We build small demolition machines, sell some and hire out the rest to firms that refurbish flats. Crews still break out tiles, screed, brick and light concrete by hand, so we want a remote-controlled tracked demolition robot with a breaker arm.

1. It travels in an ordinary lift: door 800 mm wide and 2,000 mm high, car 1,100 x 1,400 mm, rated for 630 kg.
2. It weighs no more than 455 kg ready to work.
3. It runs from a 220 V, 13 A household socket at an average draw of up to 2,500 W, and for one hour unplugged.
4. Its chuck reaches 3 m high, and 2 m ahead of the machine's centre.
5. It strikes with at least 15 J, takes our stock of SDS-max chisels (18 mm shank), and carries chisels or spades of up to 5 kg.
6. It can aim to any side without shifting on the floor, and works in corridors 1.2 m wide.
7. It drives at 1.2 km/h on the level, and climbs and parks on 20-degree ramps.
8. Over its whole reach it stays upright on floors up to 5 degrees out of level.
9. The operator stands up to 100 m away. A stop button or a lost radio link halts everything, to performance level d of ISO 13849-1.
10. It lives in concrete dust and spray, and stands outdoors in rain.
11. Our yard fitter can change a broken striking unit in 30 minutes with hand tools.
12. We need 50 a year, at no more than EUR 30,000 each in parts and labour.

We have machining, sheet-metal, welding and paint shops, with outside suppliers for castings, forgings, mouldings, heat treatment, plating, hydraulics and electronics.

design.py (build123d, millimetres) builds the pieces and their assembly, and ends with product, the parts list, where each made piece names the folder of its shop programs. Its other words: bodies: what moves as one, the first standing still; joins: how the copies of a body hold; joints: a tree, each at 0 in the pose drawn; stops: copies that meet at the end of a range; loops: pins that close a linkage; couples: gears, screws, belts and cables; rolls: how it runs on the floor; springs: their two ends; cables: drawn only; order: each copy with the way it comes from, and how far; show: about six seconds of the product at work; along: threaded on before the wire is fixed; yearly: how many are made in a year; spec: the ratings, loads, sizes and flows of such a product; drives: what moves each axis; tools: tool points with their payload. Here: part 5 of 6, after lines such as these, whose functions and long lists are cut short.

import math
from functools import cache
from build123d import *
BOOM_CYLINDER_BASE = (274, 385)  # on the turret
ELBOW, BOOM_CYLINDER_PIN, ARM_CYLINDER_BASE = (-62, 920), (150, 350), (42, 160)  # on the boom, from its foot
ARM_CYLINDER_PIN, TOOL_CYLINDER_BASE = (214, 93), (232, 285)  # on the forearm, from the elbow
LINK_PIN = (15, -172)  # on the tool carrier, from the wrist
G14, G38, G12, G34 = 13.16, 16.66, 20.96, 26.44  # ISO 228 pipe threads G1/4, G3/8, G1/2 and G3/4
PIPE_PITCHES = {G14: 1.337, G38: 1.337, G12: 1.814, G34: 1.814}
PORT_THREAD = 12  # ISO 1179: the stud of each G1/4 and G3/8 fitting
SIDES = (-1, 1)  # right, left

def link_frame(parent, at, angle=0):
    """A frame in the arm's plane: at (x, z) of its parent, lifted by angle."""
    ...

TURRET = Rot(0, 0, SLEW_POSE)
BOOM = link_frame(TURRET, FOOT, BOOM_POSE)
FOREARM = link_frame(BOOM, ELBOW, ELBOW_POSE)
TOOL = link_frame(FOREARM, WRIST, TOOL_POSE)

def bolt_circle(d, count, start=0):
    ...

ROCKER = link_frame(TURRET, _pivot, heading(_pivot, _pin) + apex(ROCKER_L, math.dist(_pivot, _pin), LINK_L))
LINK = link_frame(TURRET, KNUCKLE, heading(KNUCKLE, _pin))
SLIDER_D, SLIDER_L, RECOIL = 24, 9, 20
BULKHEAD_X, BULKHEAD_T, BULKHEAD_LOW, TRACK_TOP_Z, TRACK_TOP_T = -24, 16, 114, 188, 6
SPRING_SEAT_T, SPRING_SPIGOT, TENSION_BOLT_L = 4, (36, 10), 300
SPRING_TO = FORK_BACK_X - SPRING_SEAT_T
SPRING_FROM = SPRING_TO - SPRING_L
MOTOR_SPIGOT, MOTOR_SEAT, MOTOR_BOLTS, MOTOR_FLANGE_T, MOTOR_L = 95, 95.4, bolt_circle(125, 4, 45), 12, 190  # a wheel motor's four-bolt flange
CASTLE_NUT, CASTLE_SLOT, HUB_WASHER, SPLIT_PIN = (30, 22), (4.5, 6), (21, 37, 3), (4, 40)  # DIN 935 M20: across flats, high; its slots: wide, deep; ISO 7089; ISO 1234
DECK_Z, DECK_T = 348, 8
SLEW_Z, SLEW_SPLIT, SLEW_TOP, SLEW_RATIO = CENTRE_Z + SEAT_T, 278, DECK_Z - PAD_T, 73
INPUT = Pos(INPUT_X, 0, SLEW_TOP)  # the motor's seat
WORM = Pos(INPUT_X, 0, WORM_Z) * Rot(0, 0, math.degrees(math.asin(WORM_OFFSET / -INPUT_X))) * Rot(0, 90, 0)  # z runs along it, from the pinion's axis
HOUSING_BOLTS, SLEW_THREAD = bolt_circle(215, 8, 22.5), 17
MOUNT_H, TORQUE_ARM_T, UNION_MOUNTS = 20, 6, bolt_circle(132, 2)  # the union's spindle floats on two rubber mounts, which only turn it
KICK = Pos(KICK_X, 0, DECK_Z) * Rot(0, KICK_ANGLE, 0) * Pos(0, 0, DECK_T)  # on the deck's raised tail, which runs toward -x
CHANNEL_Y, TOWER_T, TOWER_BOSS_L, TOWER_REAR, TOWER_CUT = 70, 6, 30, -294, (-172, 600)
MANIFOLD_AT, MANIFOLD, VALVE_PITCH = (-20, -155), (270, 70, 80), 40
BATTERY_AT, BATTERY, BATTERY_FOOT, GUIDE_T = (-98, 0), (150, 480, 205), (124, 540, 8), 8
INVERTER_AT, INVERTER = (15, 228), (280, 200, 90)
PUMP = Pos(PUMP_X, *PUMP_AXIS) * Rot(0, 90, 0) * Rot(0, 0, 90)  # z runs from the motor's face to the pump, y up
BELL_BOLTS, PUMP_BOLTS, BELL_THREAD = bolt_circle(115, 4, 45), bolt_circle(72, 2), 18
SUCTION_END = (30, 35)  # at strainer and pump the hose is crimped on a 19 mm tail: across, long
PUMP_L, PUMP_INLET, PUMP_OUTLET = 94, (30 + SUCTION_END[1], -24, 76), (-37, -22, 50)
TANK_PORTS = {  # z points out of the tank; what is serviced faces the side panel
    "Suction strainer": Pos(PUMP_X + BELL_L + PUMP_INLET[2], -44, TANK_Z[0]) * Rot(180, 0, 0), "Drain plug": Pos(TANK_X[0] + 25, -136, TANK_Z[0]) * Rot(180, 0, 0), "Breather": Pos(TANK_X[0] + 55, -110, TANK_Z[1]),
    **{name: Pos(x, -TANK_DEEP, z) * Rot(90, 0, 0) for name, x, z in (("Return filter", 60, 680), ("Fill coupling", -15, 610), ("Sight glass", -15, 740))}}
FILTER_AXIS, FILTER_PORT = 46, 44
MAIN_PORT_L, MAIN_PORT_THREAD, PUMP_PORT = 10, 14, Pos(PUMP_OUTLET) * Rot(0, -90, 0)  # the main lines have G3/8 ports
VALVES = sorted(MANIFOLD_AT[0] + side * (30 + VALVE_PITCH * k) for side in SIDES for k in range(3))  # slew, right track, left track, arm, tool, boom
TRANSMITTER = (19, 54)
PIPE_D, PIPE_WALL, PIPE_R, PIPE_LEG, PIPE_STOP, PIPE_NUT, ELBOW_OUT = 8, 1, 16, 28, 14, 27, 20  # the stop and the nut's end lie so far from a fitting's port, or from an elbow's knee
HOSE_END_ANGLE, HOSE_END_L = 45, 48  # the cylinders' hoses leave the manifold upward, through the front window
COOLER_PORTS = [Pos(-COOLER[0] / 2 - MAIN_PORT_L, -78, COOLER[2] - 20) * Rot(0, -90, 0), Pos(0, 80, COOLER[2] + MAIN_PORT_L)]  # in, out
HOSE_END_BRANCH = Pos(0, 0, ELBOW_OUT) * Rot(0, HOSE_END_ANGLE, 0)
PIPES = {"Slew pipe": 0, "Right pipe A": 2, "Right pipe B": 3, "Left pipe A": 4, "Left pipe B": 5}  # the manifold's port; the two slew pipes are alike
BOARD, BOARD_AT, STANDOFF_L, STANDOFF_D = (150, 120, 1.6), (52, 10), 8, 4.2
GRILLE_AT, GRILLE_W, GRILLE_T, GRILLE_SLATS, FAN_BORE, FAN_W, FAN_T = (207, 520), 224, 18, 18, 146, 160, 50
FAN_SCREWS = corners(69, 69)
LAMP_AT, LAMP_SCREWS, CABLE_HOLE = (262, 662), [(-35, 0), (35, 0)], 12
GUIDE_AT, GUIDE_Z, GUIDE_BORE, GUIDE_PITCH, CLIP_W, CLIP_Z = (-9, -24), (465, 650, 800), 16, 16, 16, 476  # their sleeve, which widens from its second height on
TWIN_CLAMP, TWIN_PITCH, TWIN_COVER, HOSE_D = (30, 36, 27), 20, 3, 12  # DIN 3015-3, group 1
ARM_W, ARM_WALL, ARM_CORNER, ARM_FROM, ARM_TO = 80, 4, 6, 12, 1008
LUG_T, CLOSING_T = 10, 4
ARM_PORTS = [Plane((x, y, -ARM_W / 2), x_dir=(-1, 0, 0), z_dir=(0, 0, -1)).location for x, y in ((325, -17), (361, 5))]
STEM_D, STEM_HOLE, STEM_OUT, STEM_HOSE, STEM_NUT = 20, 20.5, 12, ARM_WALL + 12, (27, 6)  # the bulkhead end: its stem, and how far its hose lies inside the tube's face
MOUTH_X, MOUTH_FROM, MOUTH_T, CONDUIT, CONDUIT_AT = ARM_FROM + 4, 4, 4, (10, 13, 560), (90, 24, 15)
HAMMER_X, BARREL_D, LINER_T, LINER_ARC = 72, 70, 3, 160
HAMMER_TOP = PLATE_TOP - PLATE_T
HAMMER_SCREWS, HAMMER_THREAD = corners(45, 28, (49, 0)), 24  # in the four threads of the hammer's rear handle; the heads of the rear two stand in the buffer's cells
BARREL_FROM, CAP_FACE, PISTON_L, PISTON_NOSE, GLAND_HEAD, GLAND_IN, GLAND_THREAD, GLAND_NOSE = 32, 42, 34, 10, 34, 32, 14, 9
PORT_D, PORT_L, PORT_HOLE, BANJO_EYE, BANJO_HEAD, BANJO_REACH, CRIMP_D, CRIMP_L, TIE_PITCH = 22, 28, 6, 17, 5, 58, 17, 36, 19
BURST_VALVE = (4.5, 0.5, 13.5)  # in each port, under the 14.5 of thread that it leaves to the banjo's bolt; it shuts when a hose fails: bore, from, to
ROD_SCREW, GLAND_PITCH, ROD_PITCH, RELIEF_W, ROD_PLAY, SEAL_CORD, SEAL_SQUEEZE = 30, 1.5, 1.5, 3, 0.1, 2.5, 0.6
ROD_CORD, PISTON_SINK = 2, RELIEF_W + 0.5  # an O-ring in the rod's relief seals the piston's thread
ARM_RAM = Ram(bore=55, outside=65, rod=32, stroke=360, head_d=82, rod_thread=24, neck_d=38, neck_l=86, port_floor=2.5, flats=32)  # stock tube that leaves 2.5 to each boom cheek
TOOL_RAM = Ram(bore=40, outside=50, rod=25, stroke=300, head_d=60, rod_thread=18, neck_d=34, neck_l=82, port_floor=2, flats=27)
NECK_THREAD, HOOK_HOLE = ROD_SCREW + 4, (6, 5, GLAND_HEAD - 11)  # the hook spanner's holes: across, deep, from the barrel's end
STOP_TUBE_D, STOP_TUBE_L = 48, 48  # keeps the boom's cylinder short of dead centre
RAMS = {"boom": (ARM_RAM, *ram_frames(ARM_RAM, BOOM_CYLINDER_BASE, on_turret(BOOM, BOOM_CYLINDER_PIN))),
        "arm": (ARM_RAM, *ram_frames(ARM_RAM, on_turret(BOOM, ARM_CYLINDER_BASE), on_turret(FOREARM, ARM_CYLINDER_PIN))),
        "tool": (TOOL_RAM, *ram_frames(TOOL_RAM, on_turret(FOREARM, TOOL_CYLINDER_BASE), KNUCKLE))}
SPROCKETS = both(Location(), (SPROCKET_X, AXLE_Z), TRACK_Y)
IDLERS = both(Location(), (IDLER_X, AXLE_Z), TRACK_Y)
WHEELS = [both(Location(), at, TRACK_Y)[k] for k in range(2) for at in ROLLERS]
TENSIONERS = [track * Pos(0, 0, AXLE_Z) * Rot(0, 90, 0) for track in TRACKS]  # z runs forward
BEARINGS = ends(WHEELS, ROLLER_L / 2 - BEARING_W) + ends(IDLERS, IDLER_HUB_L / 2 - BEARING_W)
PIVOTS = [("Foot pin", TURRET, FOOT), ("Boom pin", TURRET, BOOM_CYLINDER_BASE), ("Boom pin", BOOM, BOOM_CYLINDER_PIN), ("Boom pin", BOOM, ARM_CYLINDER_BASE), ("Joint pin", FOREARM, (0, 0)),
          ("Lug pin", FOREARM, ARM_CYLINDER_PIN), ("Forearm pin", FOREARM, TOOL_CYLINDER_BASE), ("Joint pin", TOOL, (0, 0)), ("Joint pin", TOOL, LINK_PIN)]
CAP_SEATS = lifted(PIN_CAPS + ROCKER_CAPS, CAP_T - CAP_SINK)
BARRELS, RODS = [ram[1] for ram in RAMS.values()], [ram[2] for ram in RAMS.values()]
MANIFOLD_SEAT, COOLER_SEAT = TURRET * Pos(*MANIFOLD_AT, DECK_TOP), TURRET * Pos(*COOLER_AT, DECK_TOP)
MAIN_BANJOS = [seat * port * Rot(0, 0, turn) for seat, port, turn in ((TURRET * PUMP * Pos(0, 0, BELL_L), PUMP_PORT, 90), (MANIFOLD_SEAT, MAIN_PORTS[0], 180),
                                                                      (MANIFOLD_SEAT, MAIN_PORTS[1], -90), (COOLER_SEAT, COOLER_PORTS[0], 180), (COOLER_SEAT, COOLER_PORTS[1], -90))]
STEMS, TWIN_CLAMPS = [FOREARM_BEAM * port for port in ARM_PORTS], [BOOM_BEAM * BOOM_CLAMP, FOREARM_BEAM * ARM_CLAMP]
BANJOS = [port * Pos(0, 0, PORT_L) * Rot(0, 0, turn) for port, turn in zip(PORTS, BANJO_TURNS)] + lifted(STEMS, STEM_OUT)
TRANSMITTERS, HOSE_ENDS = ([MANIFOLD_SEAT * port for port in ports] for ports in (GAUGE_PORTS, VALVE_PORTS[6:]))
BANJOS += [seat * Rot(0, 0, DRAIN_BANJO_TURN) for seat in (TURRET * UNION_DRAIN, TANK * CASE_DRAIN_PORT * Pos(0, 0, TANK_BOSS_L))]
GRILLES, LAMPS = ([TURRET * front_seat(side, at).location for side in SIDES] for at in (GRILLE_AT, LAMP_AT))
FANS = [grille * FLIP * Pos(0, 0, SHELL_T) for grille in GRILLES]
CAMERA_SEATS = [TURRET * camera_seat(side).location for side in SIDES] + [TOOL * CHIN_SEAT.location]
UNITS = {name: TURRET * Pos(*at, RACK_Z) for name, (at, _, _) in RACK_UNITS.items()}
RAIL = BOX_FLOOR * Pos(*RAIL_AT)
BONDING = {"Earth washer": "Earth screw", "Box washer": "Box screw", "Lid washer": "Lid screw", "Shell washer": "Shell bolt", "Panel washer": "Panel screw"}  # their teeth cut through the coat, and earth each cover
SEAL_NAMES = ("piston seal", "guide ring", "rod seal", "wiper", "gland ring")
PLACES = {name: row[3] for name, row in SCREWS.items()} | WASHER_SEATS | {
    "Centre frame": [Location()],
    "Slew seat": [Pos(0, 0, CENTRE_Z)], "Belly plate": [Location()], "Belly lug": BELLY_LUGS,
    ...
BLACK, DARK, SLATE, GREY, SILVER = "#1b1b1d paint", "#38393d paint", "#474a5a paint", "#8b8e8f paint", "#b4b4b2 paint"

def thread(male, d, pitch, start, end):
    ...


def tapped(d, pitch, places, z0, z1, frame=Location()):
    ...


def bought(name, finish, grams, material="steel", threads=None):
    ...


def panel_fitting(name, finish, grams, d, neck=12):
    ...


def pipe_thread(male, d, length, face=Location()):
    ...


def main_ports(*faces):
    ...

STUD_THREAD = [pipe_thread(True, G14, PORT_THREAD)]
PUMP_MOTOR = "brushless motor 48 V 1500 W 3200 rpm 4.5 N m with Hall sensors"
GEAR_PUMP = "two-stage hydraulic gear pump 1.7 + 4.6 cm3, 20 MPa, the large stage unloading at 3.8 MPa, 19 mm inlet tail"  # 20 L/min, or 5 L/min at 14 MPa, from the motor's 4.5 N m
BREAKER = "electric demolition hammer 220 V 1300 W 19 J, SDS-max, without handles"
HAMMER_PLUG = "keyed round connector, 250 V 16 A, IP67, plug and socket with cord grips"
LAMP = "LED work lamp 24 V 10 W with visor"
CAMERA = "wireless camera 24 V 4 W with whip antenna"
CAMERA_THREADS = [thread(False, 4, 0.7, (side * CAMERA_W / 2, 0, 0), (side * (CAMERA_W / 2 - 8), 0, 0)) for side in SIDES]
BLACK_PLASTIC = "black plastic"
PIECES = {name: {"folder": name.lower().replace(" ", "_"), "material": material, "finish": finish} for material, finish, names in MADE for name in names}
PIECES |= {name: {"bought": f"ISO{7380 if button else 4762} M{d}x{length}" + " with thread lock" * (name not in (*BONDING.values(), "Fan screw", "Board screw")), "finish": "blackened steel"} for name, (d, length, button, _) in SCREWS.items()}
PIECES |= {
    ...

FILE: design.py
    "Pipe coupling": bought("stud coupling 8L to G1/4 with cutting ring, ISO 8434-1", "zinc steel", 40, threads=STUD_THREAD),
    "Hose end": bought("crimped hose end DN6, 45 degrees, with swivel stud G1/4", "#a08a58 steel", 85, threads=STUD_THREAD),
    "Bulkhead end": bought("crimped hose end DN8, 90 degrees, with bulkhead stem M20 x 1.5 and port G1/4", "#a08a58 steel", 120, threads=[thread(True, STEM_D, 1.5, STEM_OUT, -ARM_WALL), pipe_thread(False, G14, PORT_THREAD + 2, Pos(0, 0, STEM_OUT))]),
    "Bulkhead nut": bought("bulkhead lock nut M20 x 1.5", "zinc steel", 15, threads=[thread(False, STEM_D, 1.5, 0, STEM_NUT[1])]),
    "Oil cooler": bought("oil cooler core 200 x 270, 25 L/min", BLACK, 2200, "aluminium", main_ports(*COOLER_PORTS)),
    "Rubber mount": bought("rubber mount 30 x 20, M8 stud and socket", "black rubber", 45, "rubber", [thread(True, 8, 1.25, 0, -DECK_T), thread(False, 8, 1.25, MOUNT_H, MOUNT_H - 12)]),
    "Pump motor": bought(PUMP_MOTOR, BLACK, 5200, "aluminium", tapped(8, 1.25, BELL_BOLTS, 0, -18)), "Pump motor shaft": bought(PUMP_MOTOR, "steel", 410),
    "Coupling": bought("jaw coupling 40 x 52, bores 16 and 12 with flats", "aluminium", 170, "aluminium"),
    "Gear pump": bought(GEAR_PUMP, "aluminium", 1700, "aluminium", main_ports(PUMP_PORT)), "Pump shaft": bought(GEAR_PUMP, "steel", 110),
    "Suction strainer": bought("suction strainer G3/4, 30 L/min, with 19 mm hose tail", "zinc steel", 260, threads=[pipe_thread(True, G34, 12)]),
    "Drain plug": bought("magnetic drain plug G1/2 with bonded seal", "zinc steel", 60, threads=[pipe_thread(True, G12, 12)]),
    "Main banjo": bought("banjo hose end G3/8 with hollow bolt and bonded seals", "#a08a58 steel", 150, threads=[pipe_thread(True, G38, PORT_THREAD)]),
    "Return filter": bought("spin-on return filter on a G1/2 swivel, 10 micron, 25 L/min, with bypass and anti-drain valves", BLACK, 750, "aluminium", [pipe_thread(True, G12, 12)]),
    "Breather": bought("air breather G1/2", BLACK_PLASTIC, 40, "PA6", [pipe_thread(True, G12, 12)]),
    "Fill coupling": bought("self-sealing quick coupling G1/2 with bonded seal, to fill and flush", "zinc steel", 150, threads=[pipe_thread(True, G12, 12)]),
    "Sight glass": bought("oil sight glass G1/2 with bonded seal", "aluminium", 20, "aluminium", [pipe_thread(True, G12, 12)]),
    "Battery": bought("LiFePO4 battery 51.2 V 62 Ah in a steel case with two handles, with BMS, thermistor, key input, 100 A fuse and a fused auxiliary outlet", BLACK, 32000),
    "Inverter": bought("sine inverter 48 V to 220 V 3000 W with 30 mA residual-current and overload trip", "aluminium", 5200, "aluminium"),
    "Charger": bought("fan-cooled battery charger 220 V to 58.4 V 45 A", "aluminium", 3200, "aluminium"),
    "Motor controller": bought("brushless motor controller 48 V 60 A", "aluminium", 1100, "aluminium"),
    "Converter": bought("DC converter 48 V to 24 V 15 A", "aluminium", 420, "aluminium"),
    "Contactor": bought("DC contactor 100 A with precharge and mirror contact, coil 24 V", BLACK_PLASTIC, 380, "PBT-GF30 V0"),
    "Router": bought("5G router with video encoder 24 V 8 W", BLACK, 380, "aluminium"),
    "Radio receiver": bought("safety radio control receiver 24 V, 300 m, PL d, serial output and two stop contacts that open on the transmitter's stop button or a lost link", BLACK_PLASTIC, 90, "ABS"),
    "DIN rail": bought("DIN rail 35 x 7.5, 108 long", "zinc steel", 35),
    "Breaker": bought("residual-current and overcurrent circuit breaker, 2 poles, 230 V 16 A 30 mA, DIN rail clip", "white plastic", 190, "PA6 V0"),
    "Safety relay": bought("two-channel safety relay 24 V with reset and feedback input, three 6 A contacts, 22.5 x 100 x 120, DIN rail clip", "yellow plastic", 180, "PA6 V0"),
    "Hammer relay": bought("installation contactor 230 V 20 A, coil 24 V, DIN rail clip", "grey plastic", 120, "PA6 V0"),
    "Cable gland": panel_fitting("cable gland M20 with multi-hole insert", BLACK_PLASTIC, 12, 20, 10), "Small cable gland": panel_fitting("cable gland M12 x 1.5", BLACK_PLASTIC, 4, 12, 8),
    "Gland nut": bought("gland nut M20 x 1.5", BLACK_PLASTIC, 3, "PA6", [thread(False, 20, 1.5, 0, 4)]),
    "Grille": bought("filter grille 224 x 224 with mat", "#dca545 plastic", 330, "ASA", tapped(4, 0.7, FAN_SCREWS, 0, 9)),
    "Fan": bought("fan 24 V 12 W, 160 x 50", BLACK_PLASTIC, 480, "PBT-GF30"),
    "Work lamp": bought(LAMP, DARK, 170, "aluminium", tapped(4, 0.7, LAMP_SCREWS, 0, 7.5)), "Lamp lens": bought(LAMP, "clear", 20, "PC"),
    "Side camera": bought(CAMERA, BLACK, 210, "aluminium", CAMERA_THREADS), "Tool camera": bought(CAMERA + ", shock-proof", BLACK, 210, "aluminium", CAMERA_THREADS),
    "Auxiliary socket": panel_fitting("auxiliary socket 220 V 13 A with sealing cap", "#8f9192 plastic", 160, 40),
    "Key switch": panel_fitting("key switch 16 mm, 60 V", BLACK_PLASTIC, 25, 16),
    "Push button": panel_fitting("push button 16 mm, 24 V", BLACK_PLASTIC, 15, 16),
    "Emergency stop button": panel_fitting("emergency stop button 22 mm, two opening contacts", "#b0202a plastic", 60, 22),
    "Mains inlet": panel_fitting("mains inlet 220 V 16 A with earth, locking", "blue plastic", 110, 40),
    "Rear camera": panel_fitting("bullet camera 24 V 3 W", BLACK_PLASTIC, 70, 22),
    "Warning light": panel_fitting("LED warning light 24 V 3 W", "orange plastic", 50, 22),
    "Ultrasonic sensor": panel_fitting("ultrasonic range sensor 5 V, analogue output", BLACK_PLASTIC, 30, 22),
    "Antenna": panel_fitting("stub antenna with bulkhead SMA jack", BLACK_PLASTIC, 30, 16),
    **{name: bought(f"panel nut M{d} x 1.5", BLACK_PLASTIC, d / 4, "PA6", [thread(False, d, 1.5, 0, high)]) for name, d, high in (("Small panel nut", 16, 4), ("Panel nut", 22, 5), ("Large panel nut", 40, 6))},
    "Hammer": bought(BREAKER, "#0f6478 plastic", 8600, "PA6-GF30", tapped(8, 1.25, [(x - HAMMER_X, y) for x, y in HAMMER_SCREWS], HAMMER_TOP, HAMMER_TOP - HAMMER_THREAD)), "Hammer motor cover": bought(BREAKER, BLACK_PLASTIC, 500, "PA6-GF30"), "Hammer chuck": bought(BREAKER, "black rubber", 700),
    "Grease screw": bought("socket cap screw M8 x 20, drilled, with flush grease nipple and thread lock", "blackened steel", 13, threads=[thread(True, 8, 1.25, 0, -20)]),
    "Banjo": bought("banjo hose end G1/4 with hollow bolt and bonded seals", "#a08a58 steel", 110, threads=STUD_THREAD),
    "Burst valve": bought("hose-burst valve G1/4, screw-in, shuts at 12 L/min", "steel", 10, threads=[thread(True, G14, PIPE_PITCHES[G14], BURST_VALVE[2], BURST_VALVE[1])]),
    "Grease nipple": bought("grease nipple DIN 71412 A M6", "zinc steel", 3, threads=[thread(True, 6, 1, 0, -5.5)]),
    "Tilt sensor": bought("CAN inclinometer 24 V, 360 degrees, gyro-steadied, IP67, with M12 sockets in and out", BLACK, 90, "aluminium"),
    "Hammer socket": panel_fitting(HAMMER_PLUG, BLACK_PLASTIC, 25, 22, 16), "Hammer plug": bought(HAMMER_PLUG, BLACK_PLASTIC, 30, "PA6"),
    "Lead coupler": bought("inline plug and socket M8, 24 V, IP67", BLACK_PLASTIC, 6, "PA6"),
    "Hose sleeve": bought(f"woven hose protection sleeve 36 x {GUIDE_Z[-1] - GUIDE_Z[0]}", "#46566c fabric", 35, "fabric"),
    "Hose clip": bought("P-clip for two hoses, M6", "zinc steel", 14),
    "Twin clamp": bought(f"twin hose clamp DIN 3015-3 for {HOSE_D} mm, with cover plate", BLACK_PLASTIC, 40, "PP"),
    "Cord conduit": bought(f"corrugated cable conduit {CONDUIT[0]} x {CONDUIT[1]} x {CONDUIT[2]}", BLACK_PLASTIC, 15, "PA6"),
    "Conduit clip": bought(f"clip for {CONDUIT[1]} mm conduit, with brass insert M5", BLACK_PLASTIC, 8, "PA6", [thread(False, 5, 0.8, 0, (0, -12, 0))]),
    "Hose tie": bought("cable tie 4.8", "white plastic", 1, "PA6"),
    "Slot trim": bought(f"rubber edge trim (grommet strip) for {CLOSING_T} mm plate", "black rubber", 5, "rubber NBR"),
}
PIECES["Bulkhead"]["threads"] = [thread(False, 16, 2, (0, 0, 0), (BULKHEAD_T, 0, 0))]
for size, ram in (("Arm", ARM_RAM), ("Tool", TOOL_RAM)):  # glands, pistons and rod necks are screwed home with thread lock
    PIECES[f"{size} barrel"]["threads"] = [thread(False, ram.gland_thread, GLAND_PITCH, ram.barrel_to, ram.barrel_to - GLAND_THREAD)]
    PIECES[f"{size} gland"]["threads"] = [thread(True, ram.gland_thread, GLAND_PITCH, 2 - GLAND_THREAD, -3)]
    PIECES[f"{size} piston"]["threads"] = [thread(False, ram.rod_thread, ROD_PITCH, -PISTON_NOSE, PISTON_L - PISTON_NOSE - PISTON_SINK)]
    PIECES[f"{size} rod"]["threads"] = [thread(True, ram.rod_thread, ROD_PITCH, -ROD_SCREW, -3), thread(True, ram.rod_thread, ROD_PITCH, ram.rod_l + ROD_SCREW, ram.rod_l + 3)]
    PIECES[f"{size} rod neck"]["threads"] = [thread(False, ram.rod_thread, ROD_PITCH, 0, NECK_THREAD)]
    PIECES |= {f"{size} piston seal": bought(f"piston seal {ram.bore} x {ram.bore - 8} x 4.7", "black rubber", 5, "rubber NBR"),
               f"{size} guide ring": bought(f"guide tape 8 x 1.5, cut for bore {ram.bore}", "brown plastic", 3, "PTFE") | {"flexible": True},
               f"{size} rod seal": bought(f"rod seal {ram.rod} x {ram.rod + 8} x 4.7", "black rubber", 3, "rubber NBR"),
               f"{size} wiper": bought(f"wiper seal {ram.rod} x {ram.rod + 8} x 4 / 7", "black rubber", 1, "rubber NBR"),
               f"{size} rod ring": {"bought": f"ORING {ram.rod_thread - 2.5}x{ROD_CORD}", "material": "rubber NBR"},
               f"{size} gland ring": {"bought": f"ORING {ram.bore - 4.5}x{SEAL_CORD}", "material": "rubber NBR"}}


# ---------------------------------------------------------------- what moves, and what holds it
def named(name, *numbers):
    return [f"{name}-{n}" for n in numbers or range(1, len(PLACES[name]) + 1)]


def every(*names):
    return [copy for name in names for copy in named(name)]


def twins(k):
    """The numbers of the k-th pair, from 1."""
    return 2 * k - 1, 2 * k


def point(frame, x=0, y=0, z=0):
    return [round(v, 3) for v in (frame * Pos(x, y, z)).position]


def way(frame, x=0, y=0, z=0):
    return [round(v, 6) for v in ((frame * Pos(x, y, z)).position - frame.position).normalized()]


HANDS = ("right", "left")
EYE_COPIES, BOSS_COPIES, PANEL_NUTS = every("Foot eye", "Cylinder eye"), every("Foot boss", "Pivot boss", "Elbow boss"), every("Panel nut")
KEEPER_SEATS = ("Tower boss-2", "Cylinder lug-2", "Boom cheek-2", "Boom cheek-2", "Thin ring-6", "Elbow lug-2", "Elbow cheek-2", "Tool cheek-2", "Tool cheek-2")
RAM_PIECES = {"boom": ("Arm", 1), "arm": ("Arm", 2), "tool": ("Tool", 1)}
PIN_COPIES = [f"{name}-{[p[0] for p in PIVOTS[:k + 1]].count(name)}" for k, (name, _, _) in enumerate(PIVOTS)]


def cap_screws(k):
    """The right and the left screw of the k-th pin; the first two pins are greased through their bushes."""
    return [f"Grease screw-{k - 2}" if k > 2 else f"Cap screw-{k + len(CAP_SEATS) // 2}", f"Cap screw-{k}"]


def pin_set(*numbers):
    return [copy for k in numbers for copy in (PIN_COPIES[k - 1], f"Pin keeper-{k}", *named("Pin cap", *twins(k)), *cap_screws(k))]


def ram_piece(axis, *names):
    size, n = RAM_PIECES[axis]
    return [f"{size} {name}-{n}" for name in names]


def earth_set(*numbers):
    return [copy for name in ("Earth tag", "Earth washer", "Earth screw") for copy in named(name, *numbers)]


def sensor_set(k):
    return [f"Tilt sensor-{k}", *named("Sensor screw", *twins(k))]


def clamp_set(k):
    return [f"Twin clamp-{k}", f"Twin clamp screw-{k}"]


def eye_set(k):
    return [EYE_COPIES[k - 1], *named("Pivot bush", *twins(k + 4))]


BODIES = {"undercarriage": []}
for k, hand in enumerate(HANDS, 1):
    BODIES[f"{hand} sprocket"] = [f"{name}-{k}" for name in ("Sprocket", "Sprocket hub", "Hub washer", "Castle nut", "Split pin", "Travel motor shaft")] + named("Sprocket bolt", *range(6 * k - 5, 6 * k + 1))
    BODIES[f"{hand} fork"] = ([f"{name}-{k}" for name in ("Fork back", "Idler axle")] + [f"Spring seat-{2 * k - 1}"]
                              + [copy for name in ("Fork arm", "Idler slider", "Idler screw") for copy in named(name, *twins(k))] + named("Bearing inner ring", *twins(k + 6)) + named("Bearing cover", *twins(k + 6)))
    BODIES[f"{hand} idler"] = [f"Idler-{k}", f"Idler hub-{k}", *named("Bearing outer ring", *twins(k + 6))]
BODIES |= {f"roller {k}": [f"Roller-{k}", *named("Bearing outer ring", *twins(k))] for k in range(1, 7)}
BODIES |= {
    "turret": every("Slew housing", "Slew motor", "Slew encoder", "Union spindle", "Union seal", "Deck", "Slew pad", "Tower right", "Tower left", "Tower back", "Battery guide", "Nose plate", "Cylinder lug", "Tower boss", "Shell lug", "Valve manifold", "Oil cooler", "Rubber mount",
                    "Pump bracket", "Pump motor", "Pump bell", "Gear pump", "Tank shell", "Tank back", "Tank end", "Tank baffle", "Tank boss", "Suction boss", "Case drain boss", *TANK_PORTS, "Main banjo", "Battery", "Inverter", "Electrics rack",
                    "Router", "Charger", "Motor controller", "Converter", "Contactor", "Control box", "Box rim", "Box gasket", "Box lid", "Lid post", "Harness socket", "Harness plug", "Standoff", "Valve board", "DIN rail", "Radio receiver", "Breaker", "Safety relay", "Hammer relay",
                    "Gland nut", "Side frame right", "Side frame left", "Hood right", "Hood left", "Rear cover", "Rear panel", "Cover gusset", "Side panel", "Clinch nut", "Grille", "Fan", "Work lamp",
                    "Lamp lens", "Side camera", "Auxiliary socket", "Key switch", "Push button", "Emergency stop button", "Mains inlet", "Rear camera", "Warning light", "Ultrasonic sensor", "Antenna", "Small panel nut",
                    "Large panel nut", "Slew housing bolt", "Slew motor screw", "Manifold screw", "Mount screw", "Bell screw", "Pump screw", "Cooler screw", "Tank screw", "Battery screw",
                    "Inverter screw", "Rack screw", "Unit screw", "Router screw", "Box screw", "Small clinch nut", "Stud", "Stud nut", "Board screw", "Lid screw", "Fan screw", "Lamp screw", "Shell bolt", "Panel screw", "Edge trim", "Tower plug",
                    "Battery hatch", "Box washer", "Lid washer", "Shell washer", "Panel washer", "Side gutter", "Cover gutter", "Pressure transmitter", "Hose end", "Pipe elbow", "Pipe coupling", *PIPES)
              + PANEL_NUTS[:-1] + named("Cable gland", *range(1, 11)) + named("Small cable gland", 1) + sensor_set(1) + named("Camera bracket", 1, 2) + named("Bracket screw", 1, 2, 3, 4) + named("Camera screw", 1, 2, 3, 4) + named("Thin ring", 7, 8) + named("Banjo", 9, 10) + earth_set(1, 2, 4) + pin_set(1, 2),
    "slew worm": every("Slew worm"),
    "slew rotor": every("Slew pinion", "Slew motor shaft"),
    "pump rotor": every("Pump motor shaft", "Coupling", "Pump shaft"),
    "boom": every("Boom beam", "Boom cheek", "Boom bridge", "Ear cover", "Elbow boss", "Foot boss", "Boom cap", "Hose sleeve", "Hose clip", "Clip screw")
            + named("Thin ring", 1, 2, 3, 4) + named("Pivot bush", 1, 2, 7, 8) + named("Grease nipple", 2) + clamp_set(1) + earth_set(5, 6) + sensor_set(2) + pin_set(3, 4),
    "forearm": every("Forearm beam", "Closing plate", "Elbow cheek", "Elbow lug", "Thick ring", "Pivot boss", "Slot trim", "Mouth plate", "Cord conduit", "Conduit clip", "Conduit screw", "Bulkhead end", "Bulkhead nut")
               + named("Thin ring", 5, 6) + named("Pivot bush", 3, 4, 5, 6) + named("Cable gland", 11, 12) + named("Small cable gland", 2) + named("Banjo", 7, 8) + clamp_set(2) + earth_set(7, 8) + sensor_set(3) + pin_set(5, 6, 7),
    "rocker": every("Rocker", "Rocker pin", "Rocker cap") + cap_screws(10) + cap_screws(11),
    "link": every("Link plate", "Link web", "Link bush"),
    "tool carrier": every("Tool cheek", "Cheek tie", "Cradle top", "Cradle front", "Cradle side", "Clamp seat", "Clamp cap", "Clamp liner", "Clamp screw", "Hammer buffer", "Hammer", "Hammer motor cover", "Hammer chuck", "Tool camera",
                          "Hammer sleeve", "Rebound ring", "Hammer plate", "Hammer screw", "Sleeve screw", "Sensor pad", "Hammer socket", "Hammer plug", "Lead coupler")
                    + PANEL_NUTS[-1:] + sensor_set(4) + named("Camera bracket", 3) + named("Bracket screw", 5, 6) + named("Camera screw", 5, 6) + earth_set(3) + pin_set(8, 9),
}
for k, axis in enumerate(RAMS, 1):
    BODIES[f"{axis} barrel"] = ram_piece(axis, "barrel", "base cap", "gland", *SEAL_NAMES[2:]) + eye_set(k) + [copy for name in ("Port boss", "Burst valve", "Banjo") for copy in named(name, *twins(k))] + named("Grease nipple", 1) * (axis == "boom") + every("Hose tie") * (axis == "tool")
    BODIES[f"{axis} rod"] = ram_piece(axis, "rod", "rod ring", "rod neck", "piston", *SEAL_NAMES[:2]) + eye_set(k + 3) + every("Stop tube") * (axis == "boom")


def joined(how, piece, *others):
    return [[other, piece, how] for other in others]


JOINS = [  # the welds are MAG: fillets, and full-depth bevel welds round the bosses in boom and forearm; on the shell and the tank TIG, ground flush; their beads are left off
    *joined("weld", "Centre frame-1", *every("Slew seat", "Inner track plate", "Motor plate"), *named("Belly lug", 1, 2, 3)),
    *joined("weld", "Deck-1", *every("Slew pad", "Tower right", "Tower left", "Tower back", "Nose plate", "Cylinder lug", "Shell lug", "Battery guide")), *joined("weld", "Nose plate-1", *every("Cylinder lug")),
    *[join for k, hand in enumerate(HANDS, 1) for join in (
        *joined("weld", f"Inner track plate-{k}", f"Motor plate-{k}", f"Track top-{k}", f"Bulkhead-{k}"), [f"Bulkhead-{k}", f"Track top-{k}", "weld"], [f"Belly lug-{k + 3}", f"Motor plate-{k}", "weld"],
        *joined("weld", f"Outer track plate-{k}", f"Track top-{k}", f"Bulkhead-{k}", f"Track rib-{k}"),
        *joined("weld", f"Fork back-{k}", f"Spring seat-{2 * k - 1}", *named("Fork arm", *twins(k))),
        *joined("weld", f"Idler hub-{k}", f"Idler-{k}"),
        *joined("press", f"Idler hub-{k}", *named("Bearing outer ring", *twins(k + 6))),
        *joined("press", f"Idler axle-{k}", *named("Bearing inner ring", *twins(k + 6))),
        *joined("weld", f"Tower {hand}-1", "Tower back-1", "Nose plate-1", f"Tower boss-{k}"),
        *joined("weld", f"Side frame {hand}-1", "Rear cover-1", "Rear panel-1", f"Hood {hand}-1", f"Cover gusset-{k}"),
        *joined("weld", "Rear cover-1", f"Hood {hand}-1", f"Cover gusset-{k}", f"Cover gutter-{k}"), [f"Side gutter-{k}", f"Side panel-{k}", "weld"],
        *joined("press", f"Side frame {hand}-1", *named("Clinch nut", *range(7 * k - 6, 7 * k + 1))),
        *joined("weld", f"Boom cheek-{k}", "Boom beam-1", "Ear cover-1", "Foot boss-1", *every("Boom bridge"), *named("Thin ring", k, k + 2)),
        *joined("weld", f"Elbow cheek-{k}", "Forearm beam-1", f"Thin ring-{k + 4}", f"Thick ring-{k}"),
        *joined("weld", f"Cylinder lug-{k}", f"Thin ring-{k + 6}"),
        *joined("weld", f"Link plate-{k}", "Link web-1"),
        *joined("press", f"Link plate-{k}", *named("Link bush", k, k + 2)),
        *joined("weld", f"Tool cheek-{k}", "Cradle top-1", "Cheek tie-1"))],
    *[join for k in range(1, 7) for join in (*joined("press", f"Roller-{k}", *named("Bearing outer ring", *twins(k))), *joined("press", f"Roller axle-{k}", *named("Bearing inner ring", *twins(k))))],
    *joined("weld", "Rear cover-1", "Rear panel-1"), *joined("press", "Rear panel-1", *named("Clinch nut", *range(25, 32))),
    *joined("weld", "Tank shell-1", *every("Tank back", "Tank end", "Tank baffle", "Tank boss", "Suction boss", "Case drain boss")), *joined("weld", "Tank back-1", *every("Tank end")),
    *joined("press", "Control box-1", *every("Standoff", "Stud")), ["Box rim-1", "Control box-1", "weld"], *joined("press", "Box rim-1", *every("Lid post")), ["Box gasket-1", "Box rim-1", "glue"],
    *joined("press", "Rear cover-1", *every("Small clinch nut")), *joined("press", "Electrics rack-1", *named("Clinch nut", *range(15, 25))),
    *[join for pipe, near, far in zip(every(*PIPES), every("Pipe elbow"), named("Pipe elbow", 7, 8) + every("Pipe coupling")) for join in joined("crimp", pipe, near, far)],  # by their cutting rings
    *joined("clamp", "DIN rail-1", *every("Breaker", "Safety relay", "Hammer relay")),
    *joined("weld", "Boom beam-1", "Elbow boss-1", "Boom cap-1"), *joined("clamp", "Hose sleeve-1", *every("Hose clip")), ["Hose tie-1", "Banjo-5", "tie"],
    *[[keeper, seat, "weld"] for keeper, seat in zip(every("Pin keeper"), KEEPER_SEATS)],
    *joined("weld", "Forearm beam-1", *every("Elbow lug", "Closing plate", "Mouth plate", "Pivot boss")), ["Sensor pad-1", "Tool cheek-2", "weld"], ["Conduit clip-1", "Cord conduit-1", "clamp"],
    *[join for k, seat in enumerate(BOSS_COPIES + EYE_COPIES, 1) for join in joined("press", seat, *named("Pivot bush", *twins(k)))],
    *[join for k, axis in enumerate(RAMS, 1) for join in (
        *joined("weld", *ram_piece(axis, "barrel", "base cap"), *named("Port boss", *twins(k))),
        *joined("weld", *ram_piece(axis, "base cap"), EYE_COPIES[k - 1]),
        *joined("weld", *ram_piece(axis, "rod neck"), EYE_COPIES[k + 2]))],
    *[join for side in every("Cradle side") for join in joined("weld", side, "Cradle front-1", "Cradle top-1", "Clamp seat-1")], ["Cradle front-1", "Cradle top-1", "weld"],
    ["Hammer buffer-1", "Hammer plate-1", "glue"], ["Clamp liner-1", "Clamp seat-1", "glue"], ["Clamp liner-2", "Clamp cap-1", "glue"],
    ["Stop tube-1", "Arm rod-1", "press"],
]


def hinge(name, parent, body, frame, at=(0, 0), **words):
    """About the arm's cross axis; positive lifts."""
    return {"name": name, "type": "hinge", "on": parent, "moves": body, "at": point(link_frame(frame, at)), "axis": way(frame, y=-1), **words}


def spindle(name, parent, body, frame, axis=None, **words):
    return {"name": name, "type": "hinge", "on": parent, "moves": body, "at": point(frame), "axis": axis or way(frame, z=1), **words}


def loop(first, second, frame, at):
    return {"between": [first, second], "at": point(link_frame(frame, at)), "axis": way(frame, y=-1)}


RAM_BASES = {"boom": ("turret", TURRET, BOOM_CYLINDER_BASE), "arm": ("boom", BOOM, ARM_CYLINDER_BASE), "tool": ("forearm", FOREARM, TOOL_CYLINDER_BASE)}
JOINTS = [
    spindle("slew", "undercarriage", "turret", Pos(0, 0, SLEW_SPLIT)),  # without end: only oil crosses it, through the union
    hinge("boom", "turret", "boom", BOOM),  # the boom stroke swings it from -44 to 33 degrees
    hinge("elbow", "boom", "forearm", FOREARM),  # the arm stroke swings it from -5 to 98 degrees
    hinge("tool tilt", "forearm", "tool carrier", TOOL),  # the tool stroke swings it from -43 to 87 degrees
    hinge("rocker", "forearm", "rocker", ROCKER), hinge("link", "rocker", "link", LINK),
    spindle("slew worm", "turret", "slew worm", TURRET * WORM), spindle("slew rotor", "turret", "slew rotor", TURRET * INPUT), spindle("pump", "turret", "pump rotor", TURRET * PUMP),
]
STOPS, SPRINGS = [], []
COUPLES = [{"follows": "slew worm", "drive": "slew", "ratio": SLEW_RATIO, "between": ["Slew worm-1", "Slew ring-1"], "unit": True},
           {"follows": "slew rotor", "drive": "slew worm", "ratio": 1, "between": ["Slew pinion-1", "Slew worm-1"], "unit": True}]
for axis, (parent, *at) in RAM_BASES.items():
    ram, frame, _, length = RAMS[axis]
    travel = [round(ram.shut - length, 2), round(ram.shut + ram.stroke - STOP_TUBE_L * (axis == "boom") - length, 2)]
    meeting = [ram_piece(axis, "piston", "base cap"), ["Stop tube-1", "Arm gland-1"] if axis == "boom" else ram_piece(axis, "piston", "gland")]
    STOPS += [{"joint": f"{axis} stroke", "at": end, "between": two} for end, two in zip(travel, meeting)]
    JOINTS += [hinge(f"{axis} cylinder", parent, f"{axis} barrel", *at), {"name": f"{axis} stroke", "type": "slide", "on": f"{axis} barrel", "moves": f"{axis} rod", "at": point(frame), "axis": way(frame, z=1), "range": travel}
               | ({} if axis == "arm" else {"after": {"arm stroke": 300}})]  # with the arm folded the hammer would meet floor or body first: the controller stops it short, by the links' tilt sensors
for k, hand in enumerate(HANDS, 1):
    JOINTS += [spindle(f"{hand} track", "undercarriage", f"{hand} sprocket", SPROCKETS[k - 1], [0, 1, 0]),
               {"name": f"{hand} recoil", "type": "slide", "on": "undercarriage", "moves": f"{hand} fork", "at": point(IDLERS[k - 1]), "axis": [1, 0, 0], "range": [-RECOIL, 0]},
               spindle(f"{hand} idler", f"{hand} fork", f"{hand} idler", IDLERS[k - 1], [0, 1, 0]),
               *[spindle(f"roller {n}", "undercarriage", f"roller {n}", WHEELS[n - 1], [0, 1, 0]) for n in range(3 * k - 2, 3 * k + 1)]]
    STOPS += [{"joint": f"{hand} recoil", "at": 0, "between": [f"Fork back-{k}", f"Tension bolt-{k}"]}, {"joint": f"{hand} recoil", "at": -RECOIL, "between": [f"Idler slider-{2 * k - 1}", f"Outer track plate-{k}"]}]
    COUPLES += [{"follows": wheel, "drive": f"{hand} track", "between": [copy, f"Sprocket-{k}"], "belt": f"Track belt-{k}"}
                for wheel, copy in ((f"{hand} idler", f"Idler-{k}"), *[(f"roller {n}", f"Roller-{n}") for n in range(3 * k - 2, 3 * k + 1)])]
    SPRINGS.append({"copy": f"Recoil spring-{k}", "from": ["undercarriage", point(TENSIONERS[k - 1], z=SPRING_FROM)], "to": [f"{hand} fork", point(TENSIONERS[k - 1], z=SPRING_TO)]})
LOOPS = [loop("boom rod", "boom", BOOM, BOOM_CYLINDER_PIN), loop("arm rod", "forearm", FOREARM, ARM_CYLINDER_PIN), loop("link", "tool carrier", TOOL, LINK_PIN), loop("tool rod", "rocker", LINK, (0, 0))]
# Rated is at 10 MPa and peak at 14 MPa, for the cylinders on the rod side. The speeds need both pump stages, under 3.8 MPa; at full force the axes share 5 L/min
DRIVES = [  # the tracks have spring-applied brakes, which oil pressure lifts; load-holding and hose-burst valves hold the cylinders, and the slew worm locks itself
    *[{"joint": f"{hand} track", "by": [f"Travel motor-{k}", f"Travel motor shaft-{k}"], "rated": 270, "peak": 380, "speed": 200, "brake": True} for k, hand in enumerate(HANDS, 1)],
    {"joint": "slew", "by": ["Slew motor-1", "Slew motor shaft-1"], "rated": 900, "peak": 1300, "speed": 30, "brake": True},
    *[{"joint": f"{axis} stroke", "by": ram_piece(axis, "barrel", "rod"), "rated": round(10 * area, -2), "peak": round(14 * area, -2), "speed": speed, "brake": True}
      for (axis, (ram, *_)), speed in zip(RAMS.items(), (50, 50, 70)) for area in [math.pi / 4 * (ram.bore**2 - ram.rod**2)]],
    {"joint": "pump", "by": ["Pump motor-1", "Pump motor shaft-1"], "rated": 4.5, "peak": 7.5, "speed": 19200},
]


# ---------------------------------------------------------------- order of assembly
def put(copies, direction=None, travel=100):
    copies = [copies] if isinstance(copies, str) else copies
    return [{"put": copies} | ({"from": direction, "travel": travel} if direction else {})]


def axial(name, *numbers, travel=40, z=1):
    """Each copy comes along its own axis; those that come the same way share a step."""
    steps = {}
    for copy in named(name, *numbers):
        steps.setdefault(tuple(v + 0.0 for v in way(PLACES[name][int(copy.rpartition("-")[2]) - 1], z=z)), []).append(copy)
    return [step for direction, copies in steps.items() for step in put(copies, list(direction), travel)]


def bonded(washer, *numbers, travel=40):
    return axial(washer, *numbers, travel=travel) + axial(BONDING[washer], *numbers, travel=travel)


def group(name, steps, direction, travel):
    return [{"group": name, "steps": steps}, *put(f"@{name}", direction, travel)]


def opened(*copies):
    """Seals, guide tape and grommets are stretched or folded into their seats by hand"""
    return [{"put": [copy], "in_place": "opened"} for copy in copies]


def bearings(k):
    return [step for n in twins(k) for step in put([f"Bearing inner ring-{n}", f"Bearing outer ring-{n}"], way(BEARINGS[n - 1], z=1), 30) + axial("Bearing cover", n, travel=15)]


def capped(k):
    return [step for copy, way_in in zip(cap_screws(k), (RIGHT, LEFT)) for step in put(copy, way_in, 30)]


def keepers(*numbers):
    return axial("Pin keeper", *numbers, travel=15)

def sensor_steps(k):
    return axial("Tilt sensor", k) + axial("Sensor screw", *twins(k))


def earth_steps(*numbers, travel=40):
    return axial("Earth tag", *numbers, travel=travel) + bonded("Earth washer", *numbers, travel=travel)


def clamp_steps(k):
    return axial("Twin clamp", k) + axial("Twin clamp screw", k)


def moved(copy, frame, *moves):
    """Straight moves in that frame, from its place outward."""
    return [{"put": [copy], "path": [[round(v, 3) for v in (frame * Pos(move)).position - frame.position] for move in moves]}]


def pipe_step(copy, lift=PIPE_NUT - PIPE_STOP + 1, ahead=0):
    """It comes down the channel, swings its first leg out through the window, and drops into its two fittings."""
    return moved(copy, TURRET, (0, 0, lift), *[(ahead, 0, 0)] * (ahead > 0), (0, 43, 0), (0, 0, 130), (100, 0, 0), (0, 0, 400))


def pinned(k, travel=170):
    return put(PIN_COPIES[k - 1], RIGHT, travel) + axial("Pin cap", *twins(k), travel=30) + capped(k)


def camera_steps(k, unit):
    seat = CAMERA_SEATS[k - 1]
    return axial("Camera bracket", k) + axial("Bracket screw", *twins(k), travel=80) + put(unit, way(seat, z=1)) + axial("Camera screw", *twins(k), travel=15)


def cylinder_steps(k, axis):
    ram, frame, _, _ = RAMS[axis]
    out, back = way(frame, z=1), way(frame, z=-1)
    one = lambda name: ram_piece(axis, name)
    rod_steps = (put(one("rod")) + opened(*one("rod ring")) + group(f"{axis} gland", put(one("gland")) + opened(*ram_piece(axis, *SEAL_NAMES[2:])), back, ram.rod_l + 60) + put(every("Stop tube"), back, 90) * (axis == "boom")
                 + group(f"{axis} piston", put(one("piston")) + opened(*ram_piece(axis, *SEAL_NAMES[:2])), back, 40)
                 + group(f"{axis} rod end", put(one("rod neck")) + put(EYE_COPIES[k + 2], out, 30) + axial("Pivot bush", *twins(k + 7), travel=30), out, 40))
    return (put(one("barrel")) + axial("Port boss", *twins(k), travel=20) + put(one("base cap"), back, 30) + put(EYE_COPIES[k - 1], back, 30) + axial("Pivot bush", *twins(k + 4), travel=30)
            + group(f"{axis} rod", rod_steps, out, ram.barrel_to) + axial("Burst valve", *twins(k), travel=25) + axial("Banjo", *twins(k), travel=25) + axial("Grease nipple", 1) * (axis == "boom"))


TOP, BOTTOM, AHEAD, ASTERN = [0, 0, 1], [0, 0, -1], [1, 0, 0], [-1, 0, 0]
FRONT, BACK, RIGHT, LEFT = way(TURRET, x=1), way(TURRET, x=-1), way(TURRET, y=-1), way(TURRET, y=1)
# Each welded group is reamed and coated before bushes, screws and units go in, and hoses and cables are laid before its covers close; neither has a step here
ORDER = put("Centre frame-1") + put("Slew seat-1", TOP, 30)
for k, side in enumerate(SIDES, 1):
    ORDER += [step for name in ("Motor plate", "Inner track plate", "Track top", "Bulkhead", "Outer track plate", "Track rib") for step in put(f"{name}-{k}", [0, side, 0], 150)]
ORDER += put(every("Belly lug"), BOTTOM, 60) + put(every("Slew ring", "Slew housing", "Slew worm", "Slew pinion"), TOP, 130) + axial("Slew ring bolt", travel=150)
for k, side in enumerate(SIDES, 1):
    out, inward = [0, side, 0], [0, -side, 0]
    for n in range(3 * k - 2, 3 * k + 1):
        ORDER += group(f"roller {n}", put(f"Roller axle-{n}") + put(f"Roller-{n}", out, 120) + bearings(n), BOTTOM, 100) + axial("Roller screw", *twins(n))
    fork = put(f"Fork back-{k}") + put(named("Fork arm", *twins(k)), TOP, 60) + put(f"Spring seat-{2 * k - 1}", ASTERN, 30) + put(f"Tension bolt-{k}", AHEAD, TENSION_BOLT_L + 20)
    fork += [step for copy in (f"Recoil spring-{k}", f"Spring seat-{2 * k}", f"Tension nut-{k}", *named("Lock nut", *twins(k))) for step in put(copy, ASTERN, TENSION_BOLT_L)]
    ORDER += group(f"fork {k}", fork, AHEAD, 560)
    ORDER += group(f"idler {k}", put(f"Idler hub-{k}") + put(f"Idler-{k}", out, 60) + put(f"Idler axle-{k}", out, 100) + bearings(k + 6), AHEAD, 220)
    ORDER += axial("Idler slider", *twins(k), travel=20) + axial("Idler screw", *twins(k), travel=50)
    ORDER += put([f"Travel motor-{k}", f"Travel motor shaft-{k}"], out, MOTOR_L + 20) + axial("Travel motor bolt", *range(4 * k - 3, 4 * k + 1), travel=130)
    ORDER += group(f"sprocket {k}", put(f"Sprocket hub-{k}") + put(f"Sprocket-{k}", inward, 50) + axial("Sprocket bolt", *range(6 * k - 5, 6 * k + 1)), out, 120)
    ORDER += axial("Hub washer", k, travel=80) + axial("Castle nut", k, travel=80) + put(f"Split pin-{k}", way(SPROCKETS[k - 1], x=1), SPLIT_PIN[1] + 5)  # it is pushed through straight, and then its legs are spread
    ORDER += [{"put": [f"Track belt-{k}"], "in_place": "wound"}]  # the belt is endless: it is levered on while the tension bolt is screwed back
ORDER += group("turret frame", put("Deck-1") + put("Slew pad-1", BOTTOM, 30) + put(every("Cylinder lug", "Shell lug", "Battery guide"), TOP, 80) + put(named("Thin ring", 7, 8), TOP, 80) + keepers(2) + put("Tower right-1", TOP, 80) + put("Tower boss-1", RIGHT, 50) + put("Tower left-1", TOP, 80) + put("Tower boss-2", LEFT, 50) + keepers(1)
               + put("Tower back-1", TOP, 540) + put("Nose plate-1", FRONT, 30), TOP, 100)
ORDER += [{"put": [copy], "path": [[0, 0, 80], point(TURRET, y=math.copysign(300, y))] if abs(y) > CHANNEL_Y else [[0, 0, 300], point(TURRET, x=70), [0, 0, 260]] if x < 0 else [[0, 0, 560]]}
          for copy, (x, y) in zip(every("Slew housing bolt"), HOUSING_BOLTS)]
ORDER += earth_steps(4, travel=550) + axial("Rubber mount", 5, 6, travel=550) + group("union", put(every("Union body", "Union spindle")) + axial("Banjo", 9, travel=25), TOP, 780) + axial("Mount screw", 5, 6, travel=550) + axial("Union body screw", travel=130)
ORDER += put(every("Slew motor", "Slew motor shaft", "Slew encoder"), TOP, 600) + axial("Slew motor screw", travel=600) + axial("Pipe elbow", 7, 8, travel=15) + axial("Pipe coupling", travel=550)
ORDER += opened(*every("Frame grommet", "Drain grommet", "Union seal", "Edge trim")) + axial("Belly plate", z=-1, travel=70) + axial("Belly screw")
ORDER += group("manifold", put("Valve manifold-1") + axial("Pipe elbow", *range(1, 7)) + axial("Hose end") + axial("Pressure transmitter", travel=110), RIGHT, 300) + axial("Manifold screw", travel=550) + axial("Main banjo", 2, 3, travel=25)
ORDER += pipe_step("Slew pipe-1", 54, 50) + pipe_step("Slew pipe-2", ahead=32) + [step for copy in every("Left pipe A", "Right pipe A", "Left pipe B", "Right pipe B") for step in pipe_step(copy)]
ORDER += group("boom cylinder", cylinder_steps(1, "boom"), way(BARRELS[0], z=1), 600) + pinned(2, 200) + axial("Tower plug", travel=20) + axial("Cable gland", 9, 10, travel=20) + axial("Small cable gland", 1, travel=20) + sensor_steps(1)
ORDER += axial("Rubber mount", 1, 2, 3, 4, travel=200) + put("Pump bracket-1", TOP, 200) + axial("Mount screw", 1, 2, 3, 4, travel=200)
SHAFT = way(TURRET * PUMP, z=1)
ORDER += group("pump motor", put(every("Pump motor", "Pump motor shaft")) + put("Coupling-1", SHAFT, 40) + put("Pump bell-1", SHAFT, 70), BACK, 120) + axial("Bell screw", travel=90)
ORDER += put(every("Gear pump", "Pump shaft"), SHAFT, 60) + axial("Pump screw", travel=110) + axial("Main banjo", 1, travel=25)
ORDER += group("tank", put("Tank shell-1") + axial("Tank boss", travel=30) + axial("Suction boss", travel=30) + axial("Case drain boss", travel=30) + put(every("Tank end", "Tank baffle"), LEFT, 180) + put("Tank back-1", LEFT, 30)
               + [step for name in TANK_PORTS for step in axial(name, travel=140)], RIGHT, 300) + axial("Tank screw", travel=300) + axial("Banjo", 10, travel=25)
ORDER += group("cooler", put("Oil cooler-1") + axial("Main banjo", 4, 5, travel=25), RIGHT, 260) + axial("Cooler screw", travel=550)
ORDER += put("Battery-1", way(TURRET * KICK, x=-1), 220) + axial("Battery screw", travel=240) + axial("Inverter", travel=550) + axial("Inverter screw", travel=550)
ORDER += group("rack", put("Electrics rack-1") + axial("Clinch nut", *range(15, 25), travel=20), TOP, 550) + axial("Rack screw", travel=550) + put(every("Charger", "Motor controller", "Converter", "Contactor"), TOP, 430) + axial("Unit screw", travel=430)
ORDER += group("control box", put("Control box-1") + axial("Box rim") + axial("Standoff", z=-1, travel=20) + axial("Stud", z=-1, travel=20) + axial("Lid post", z=-1, travel=20) + axial("Cable gland", *range(1, 9), travel=20) + axial("Gland nut", travel=20)
               + put(every("Harness socket", "Harness plug"), BACK, 30) + axial("Large panel nut", 3, travel=20)
               + group("rail", put("DIN rail-1") + [step for copy in every("Breaker", "Safety relay", "Hammer relay") for step in put(copy, way(RAIL, x=1), 110)], LEFT, 100)
               + axial("Radio receiver", travel=100) + axial("Stud nut", travel=100) + axial("Valve board", travel=100) + axial("Board screw", travel=100), LEFT, 300)
ORDER += bonded("Box washer", travel=300) + axial("Box gasket", travel=220) + axial("Box lid", travel=220) + bonded("Lid washer", travel=220) + axial("Router", travel=300) + axial("Router screw", travel=300) + earth_steps(1, 2, travel=300)
ORDER += group("boom", put("Boom beam-1") + axial("Boom cap") + put("Elbow boss-1", RIGHT, 90) + group("right boom cheek", put("Boom cheek-1") + put(named("Thin ring", 1, 3), LEFT, 20), RIGHT, 60)
               + put(every("Boom bridge", "Ear cover"), LEFT, 90) + group("left boom cheek", put("Boom cheek-2") + put(named("Thin ring", 2, 4), RIGHT, 20), LEFT, 60)
               + put("Foot boss-1", RIGHT, 100) + keepers(3, 4) + axial("Pivot bush", 1, 2, 7, 8, travel=30) + axial("Grease nipple", 2, travel=15) + sensor_steps(2)
               + group("hose sleeve", put("Hose sleeve-1") + axial("Hose clip", z=-1, travel=25), way(BOOM, x=1), 60) + axial("Clip screw", travel=20) + clamp_steps(1) + earth_steps(5, 6), way(TURRET, x=-1, z=2), 500) + pinned(1, 450) + pinned(3)
SHELL_STEPS = put("Rear cover-1") + put("Cover gutter-1", LEFT, 40) + put("Cover gutter-2", RIGHT, 40) + put("Side frame right-1", RIGHT, 60) + put("Side frame left-1", LEFT, 60) + put(every("Cover gusset"), TOP, 100) + put("Rear panel-1", BACK, 40) + put(every("Hood right", "Hood left"), way(TURRET, x=1, z=1), 300)
SHELL_STEPS += axial("Clinch nut", *range(1, 15), *range(25, 32), travel=20) + axial("Small clinch nut", travel=20) + axial("Grille")
SHELL_STEPS += [step for k in (1, 2) for step in put([f"Work lamp-{k}", f"Lamp lens-{k}"], FRONT, 40)] + axial("Lamp screw", travel=120) + axial("Fan", travel=60) + axial("Fan screw", travel=60)
SHELL_STEPS += [step for name in ("Auxiliary socket", "Key switch", "Push button", "Emergency stop button", "Mains inlet", "Rear camera", "Warning light", "Ultrasonic sensor", "Antenna", "Small panel nut") for step in axial(name, travel=55)]
SHELL_STEPS += axial("Panel nut", *range(1, len(PANEL_NUTS)), travel=55) + axial("Large panel nut", 1, 2, travel=55)
SHELL_STEPS += camera_steps(1, "Side camera-1") + camera_steps(2, "Side camera-2")
ORDER += group("shell", SHELL_STEPS, TOP, 1450) + bonded("Shell washer")
ORDER += group("arm cylinder", cylinder_steps(2, "arm"), way(BARRELS[1], z=1), 850) + pinned(4)
ORDER += group("forearm", put("Forearm beam-1") + put(every("Pivot boss"), RIGHT, 100) + put(every("Elbow lug"), way(FOREARM, z=-1), 30) + put("Closing plate-1", way(FOREARM, z=1), 30) + put("Mouth plate-1", way(FOREARM, x=-1), 30)
               + group("right elbow cheek", put("Elbow cheek-1") + put("Thin ring-5", RIGHT, 20) + put("Thick ring-1", LEFT, 20), RIGHT, 60)
               + group("left elbow cheek", put("Elbow cheek-2") + put("Thin ring-6", LEFT, 20) + put("Thick ring-2", RIGHT, 20), LEFT, 60) + keepers(5, 6, 7) + axial("Pivot bush", 3, 4, 5, 6, travel=30)
               + [step for k in (2, 1) for step in moved(f"Bulkhead end-{k}", FOREARM, (0, 0, STEM_OUT + ARM_WALL + 1), (0, -16 - ARM_PORTS[k - 1].position.Y, 0), (-400, 0, 0))] + axial("Bulkhead nut") + axial("Banjo", 7, 8, travel=25) + clamp_steps(2)
               + [{"group": "conduit", "steps": put("Cord conduit-1") + put("Conduit clip-1", way(FOREARM, x=1), 60)}] + moved("@conduit", FOREARM, (0, -40, 0), (-680, 0, 0)) + axial("Conduit screw")
               + opened("Slot trim-1") + axial("Cable gland", 11, 12) + earth_steps(7, 8) + axial("Small cable gland", 2) + sensor_steps(3), way(TURRET, x=1, z=2), 400) + pinned(5) + pinned(6)
ORDER += group("tool cylinder", cylinder_steps(3, "tool"), way(FOREARM, z=1), 150) + pinned(7)
CARRIER_STEPS = put("Cradle front-1") + put("Cradle side-1", RIGHT, 20) + put("Cradle side-2", LEFT, 20) + put("Clamp seat-1", way(TOOL, x=-1), 250) + put("Cradle top-1", way(TOOL, z=1), 30) + put("Tool cheek-1", way(TOOL, z=1), 30) + put("Cheek tie-1", LEFT, 100) + put("Tool cheek-2", LEFT, 30) + keepers(8, 9) + axial("Sensor pad")
CARRIER_STEPS += put("Clamp liner-1", way(TOOL, x=-1), 220) + group("hammer", put(every("Hammer", "Hammer motor cover", "Hammer chuck")) + axial("Hammer plate") + axial("Hammer screw") + axial("Hammer buffer"), way(TOOL, x=-1), 260)
CARRIER_STEPS += group("clamp cap", put("Clamp cap-1") + put("Clamp liner-2", way(TOOL, x=1), 50), way(TOOL, x=-1), 150) + axial("Clamp screw", travel=150) + camera_steps(3, "Tool camera-1") + earth_steps(3)
CARRIER_STEPS += axial("Rebound ring", travel=320) + axial("Hammer sleeve", travel=320) + axial("Sleeve screw", travel=340) + sensor_steps(4)
CARRIER_STEPS += put(every("Hammer socket", "Hammer plug"), way(TOOL, z=-1), 40) + axial("Panel nut", len(PANEL_NUTS))
ORDER += group("tool carrier", CARRIER_STEPS, way(TOOL, x=1), 350) + pinned(8)
ORDER += group("link", put("Link plate-1") + put("Link web-1", LEFT, 80) + put("Link plate-2", LEFT, 30) + axial("Link bush", travel=20), way(TOOL, x=1), 250) + pinned(9)
ORDER += put(every("Rocker pin"), RIGHT, 130) + put("Rocker-1", RIGHT, 40) + put("Rocker-2", LEFT, 40) + axial("Rocker cap", travel=30) + capped(10) + capped(11)
for k, (out, inward) in enumerate(((RIGHT, LEFT), (LEFT, RIGHT)), 1):
    ORDER += group(f"side panel {k}", put(f"Side panel-{k}") + put(f"Side gutter-{k}", inward, 20), out, 60)
ORDER += axial("Battery hatch") + bonded("Panel washer")
ORDER += [{"put": [copy], "in_place": "tied"} for copy in every("Hose tie")] + put("Lead coupler-1", way(TOOL, x=1), 20)


# ---------------------------------------------------------------- hoses and cables
# A cable is one sheath, whatever its cores; the plugs and lugs at its devices, small ties and the straight hose ends at union, travel motors and filter are left off (each has its 58 of straight)
def terminal(frame, at=(0, 0, 0), toward=(0, 0, 1)):
    """Where a hose or cable leaves a piece, along z."""
    return frame * Plane(at, z_dir=toward).location


AFT, FORE, BELOW, ABOVE, BEHIND = (-1, 0, 0), (1, 0, 0), (0, -1, 0), (0, 1, 0), (0, 0, -1)
BATTERY_SEAT, INVERTER_SEAT, BOARD_TOP = PLACES["Battery"][0], PLACES["Inverter"][0], PLACES["Valve board"][0] * Pos(0, 0, BOARD[2])
HOSE_END = (BANJO_REACH, 0, BANJO_EYE / 2)
PLUG_POLES = {"fans": (-3.5, 3.5), "lamps": (-3.5, 3.5), "cameras": (-3.5, 3.5), "supply": (-2.5, 2.5)}
GLAND_WAYS = dict(enumerate([(0, 0), *bolt_circle(9, 6)])) | {"cord": (0, 3.3), "earth": (-2.8, -3), "bus": (3, -3.2)}
TERMINALS = {
    "strainer": terminal(PLACES["Suction strainer"][0], (0, 0, 8 + SUCTION_END[1])), "filter": terminal(PLACES["Return filter"][0], (FILTER_PORT, 0, FILTER_AXIS), FORE),
    "pump inlet": terminal(PLACES["Gear pump"][0], PUMP_INLET, FORE),
    **{name: terminal(end, HOSE_END, FORE) for name, end in zip(("pump outlet", "manifold P", "manifold T", "cooler inlet", "cooler outlet"), MAIN_BANJOS)}, "transmitter": terminal(MANIFOLD_SEAT, (0, 0, MANIFOLD[2] + 50)),
    **{f"valve {4 + k // 2} {'AB'[k % 2]}": end * HOSE_END_BRANCH * Pos(0, 0, HOSE_END_L) for k, end in enumerate(HOSE_ENDS)},
    **{f"gauge {k} {name}": terminal(unit, (x, 0, TRANSMITTER[1])) for k, unit in enumerate(TRANSMITTERS, 1) for name, x in (("rear", -3), ("front", 3))},
    **{f"{link} clamp {lane}": terminal(clamp, (0, (0.5 - lane) * TWIN_PITCH, TWIN_CLAMP[2] / 2), FORE) for link, clamp in zip(("boom", "forearm"), TWIN_CLAMPS) for lane in (0, 1)},
    **{f"stem {lane}": terminal(stem, (BANJO_REACH, 0, -STEM_HOSE), FORE) for lane, stem in enumerate(STEMS)}, "conduit": PLACES["Cord conduit"][0],
    **{f"coils {k}": terminal(MANIFOLD_SEAT, (x - MANIFOLD_AT[0], -24, MANIFOLD[2] + 60)) for k, x in enumerate(VALVES, 1)},
    **{f"banjo {k}": terminal(end, HOSE_END, FORE) for k, end in enumerate(BANJOS, 1)},
    **{f"battery {name}": terminal(BATTERY_SEAT, (x, y, BATTERY[2] + z)) for name, x, y, z in (("+", 30, 200, 14), ("-", -30, 194.5, 14), ("- 2", -30, 205.5, 14), ("charge", 40, 150, 0), ("aux", 40, 120, 0), ("key", -52, -78, 0))},
    **{f"charger {name}": terminal(UNITS["charger"], (x, y, 70)) for name, x, y in (("mains", 105, -30), ("out", -105, 0))},
    **{f"drive {name}": terminal(UNITS["drive"], (x, y, 55)) for name, x, y in (("+", 75, 30), ("-", -75, 32), ("phases", -75, -10), ("Hall", -75, -30), ("signal", 75, 0))},
    **{f"converter {name}": terminal(UNITS["converter"], (x, y, 35)) for name, x, y in (("in", -40, 20), ("+", 40, 14), ("-", 40, 26))},
    **{f"contactor {name}": terminal(UNITS["contactor"], (x, y, 70)) for name, x, y in (("in", 0, 18), ("out", -6, -12), ("out 2", 6, -12))}, "contactor coil": terminal(UNITS["contactor"], (20, -20, 30), FORE),
    **{f"inverter {name}": terminal(INVERTER_SEAT, (side * INVERTER[0] / 2, y, 55), (side, 0, 0)) for name, side, y in (("+", 1, 20), ("-", 1, 55), ("out", 1, -55), ("out 2", -1, -50), ("earth", -1, -66))},
    **{f"motor {name}": terminal(TURRET * PUMP, (x, 81, -130), ABOVE) for name, x in (("phases", -10), ("Hall", 14))},
    **{f"{hand} fan": terminal(fan, (0, -FAN_BORE / 2 - 3, 25), BELOW) for hand, fan in zip(HANDS, FANS)}, **{f"{hand} lamp": terminal(lamp, toward=BEHIND) for hand, lamp in zip(HANDS, LAMPS)},
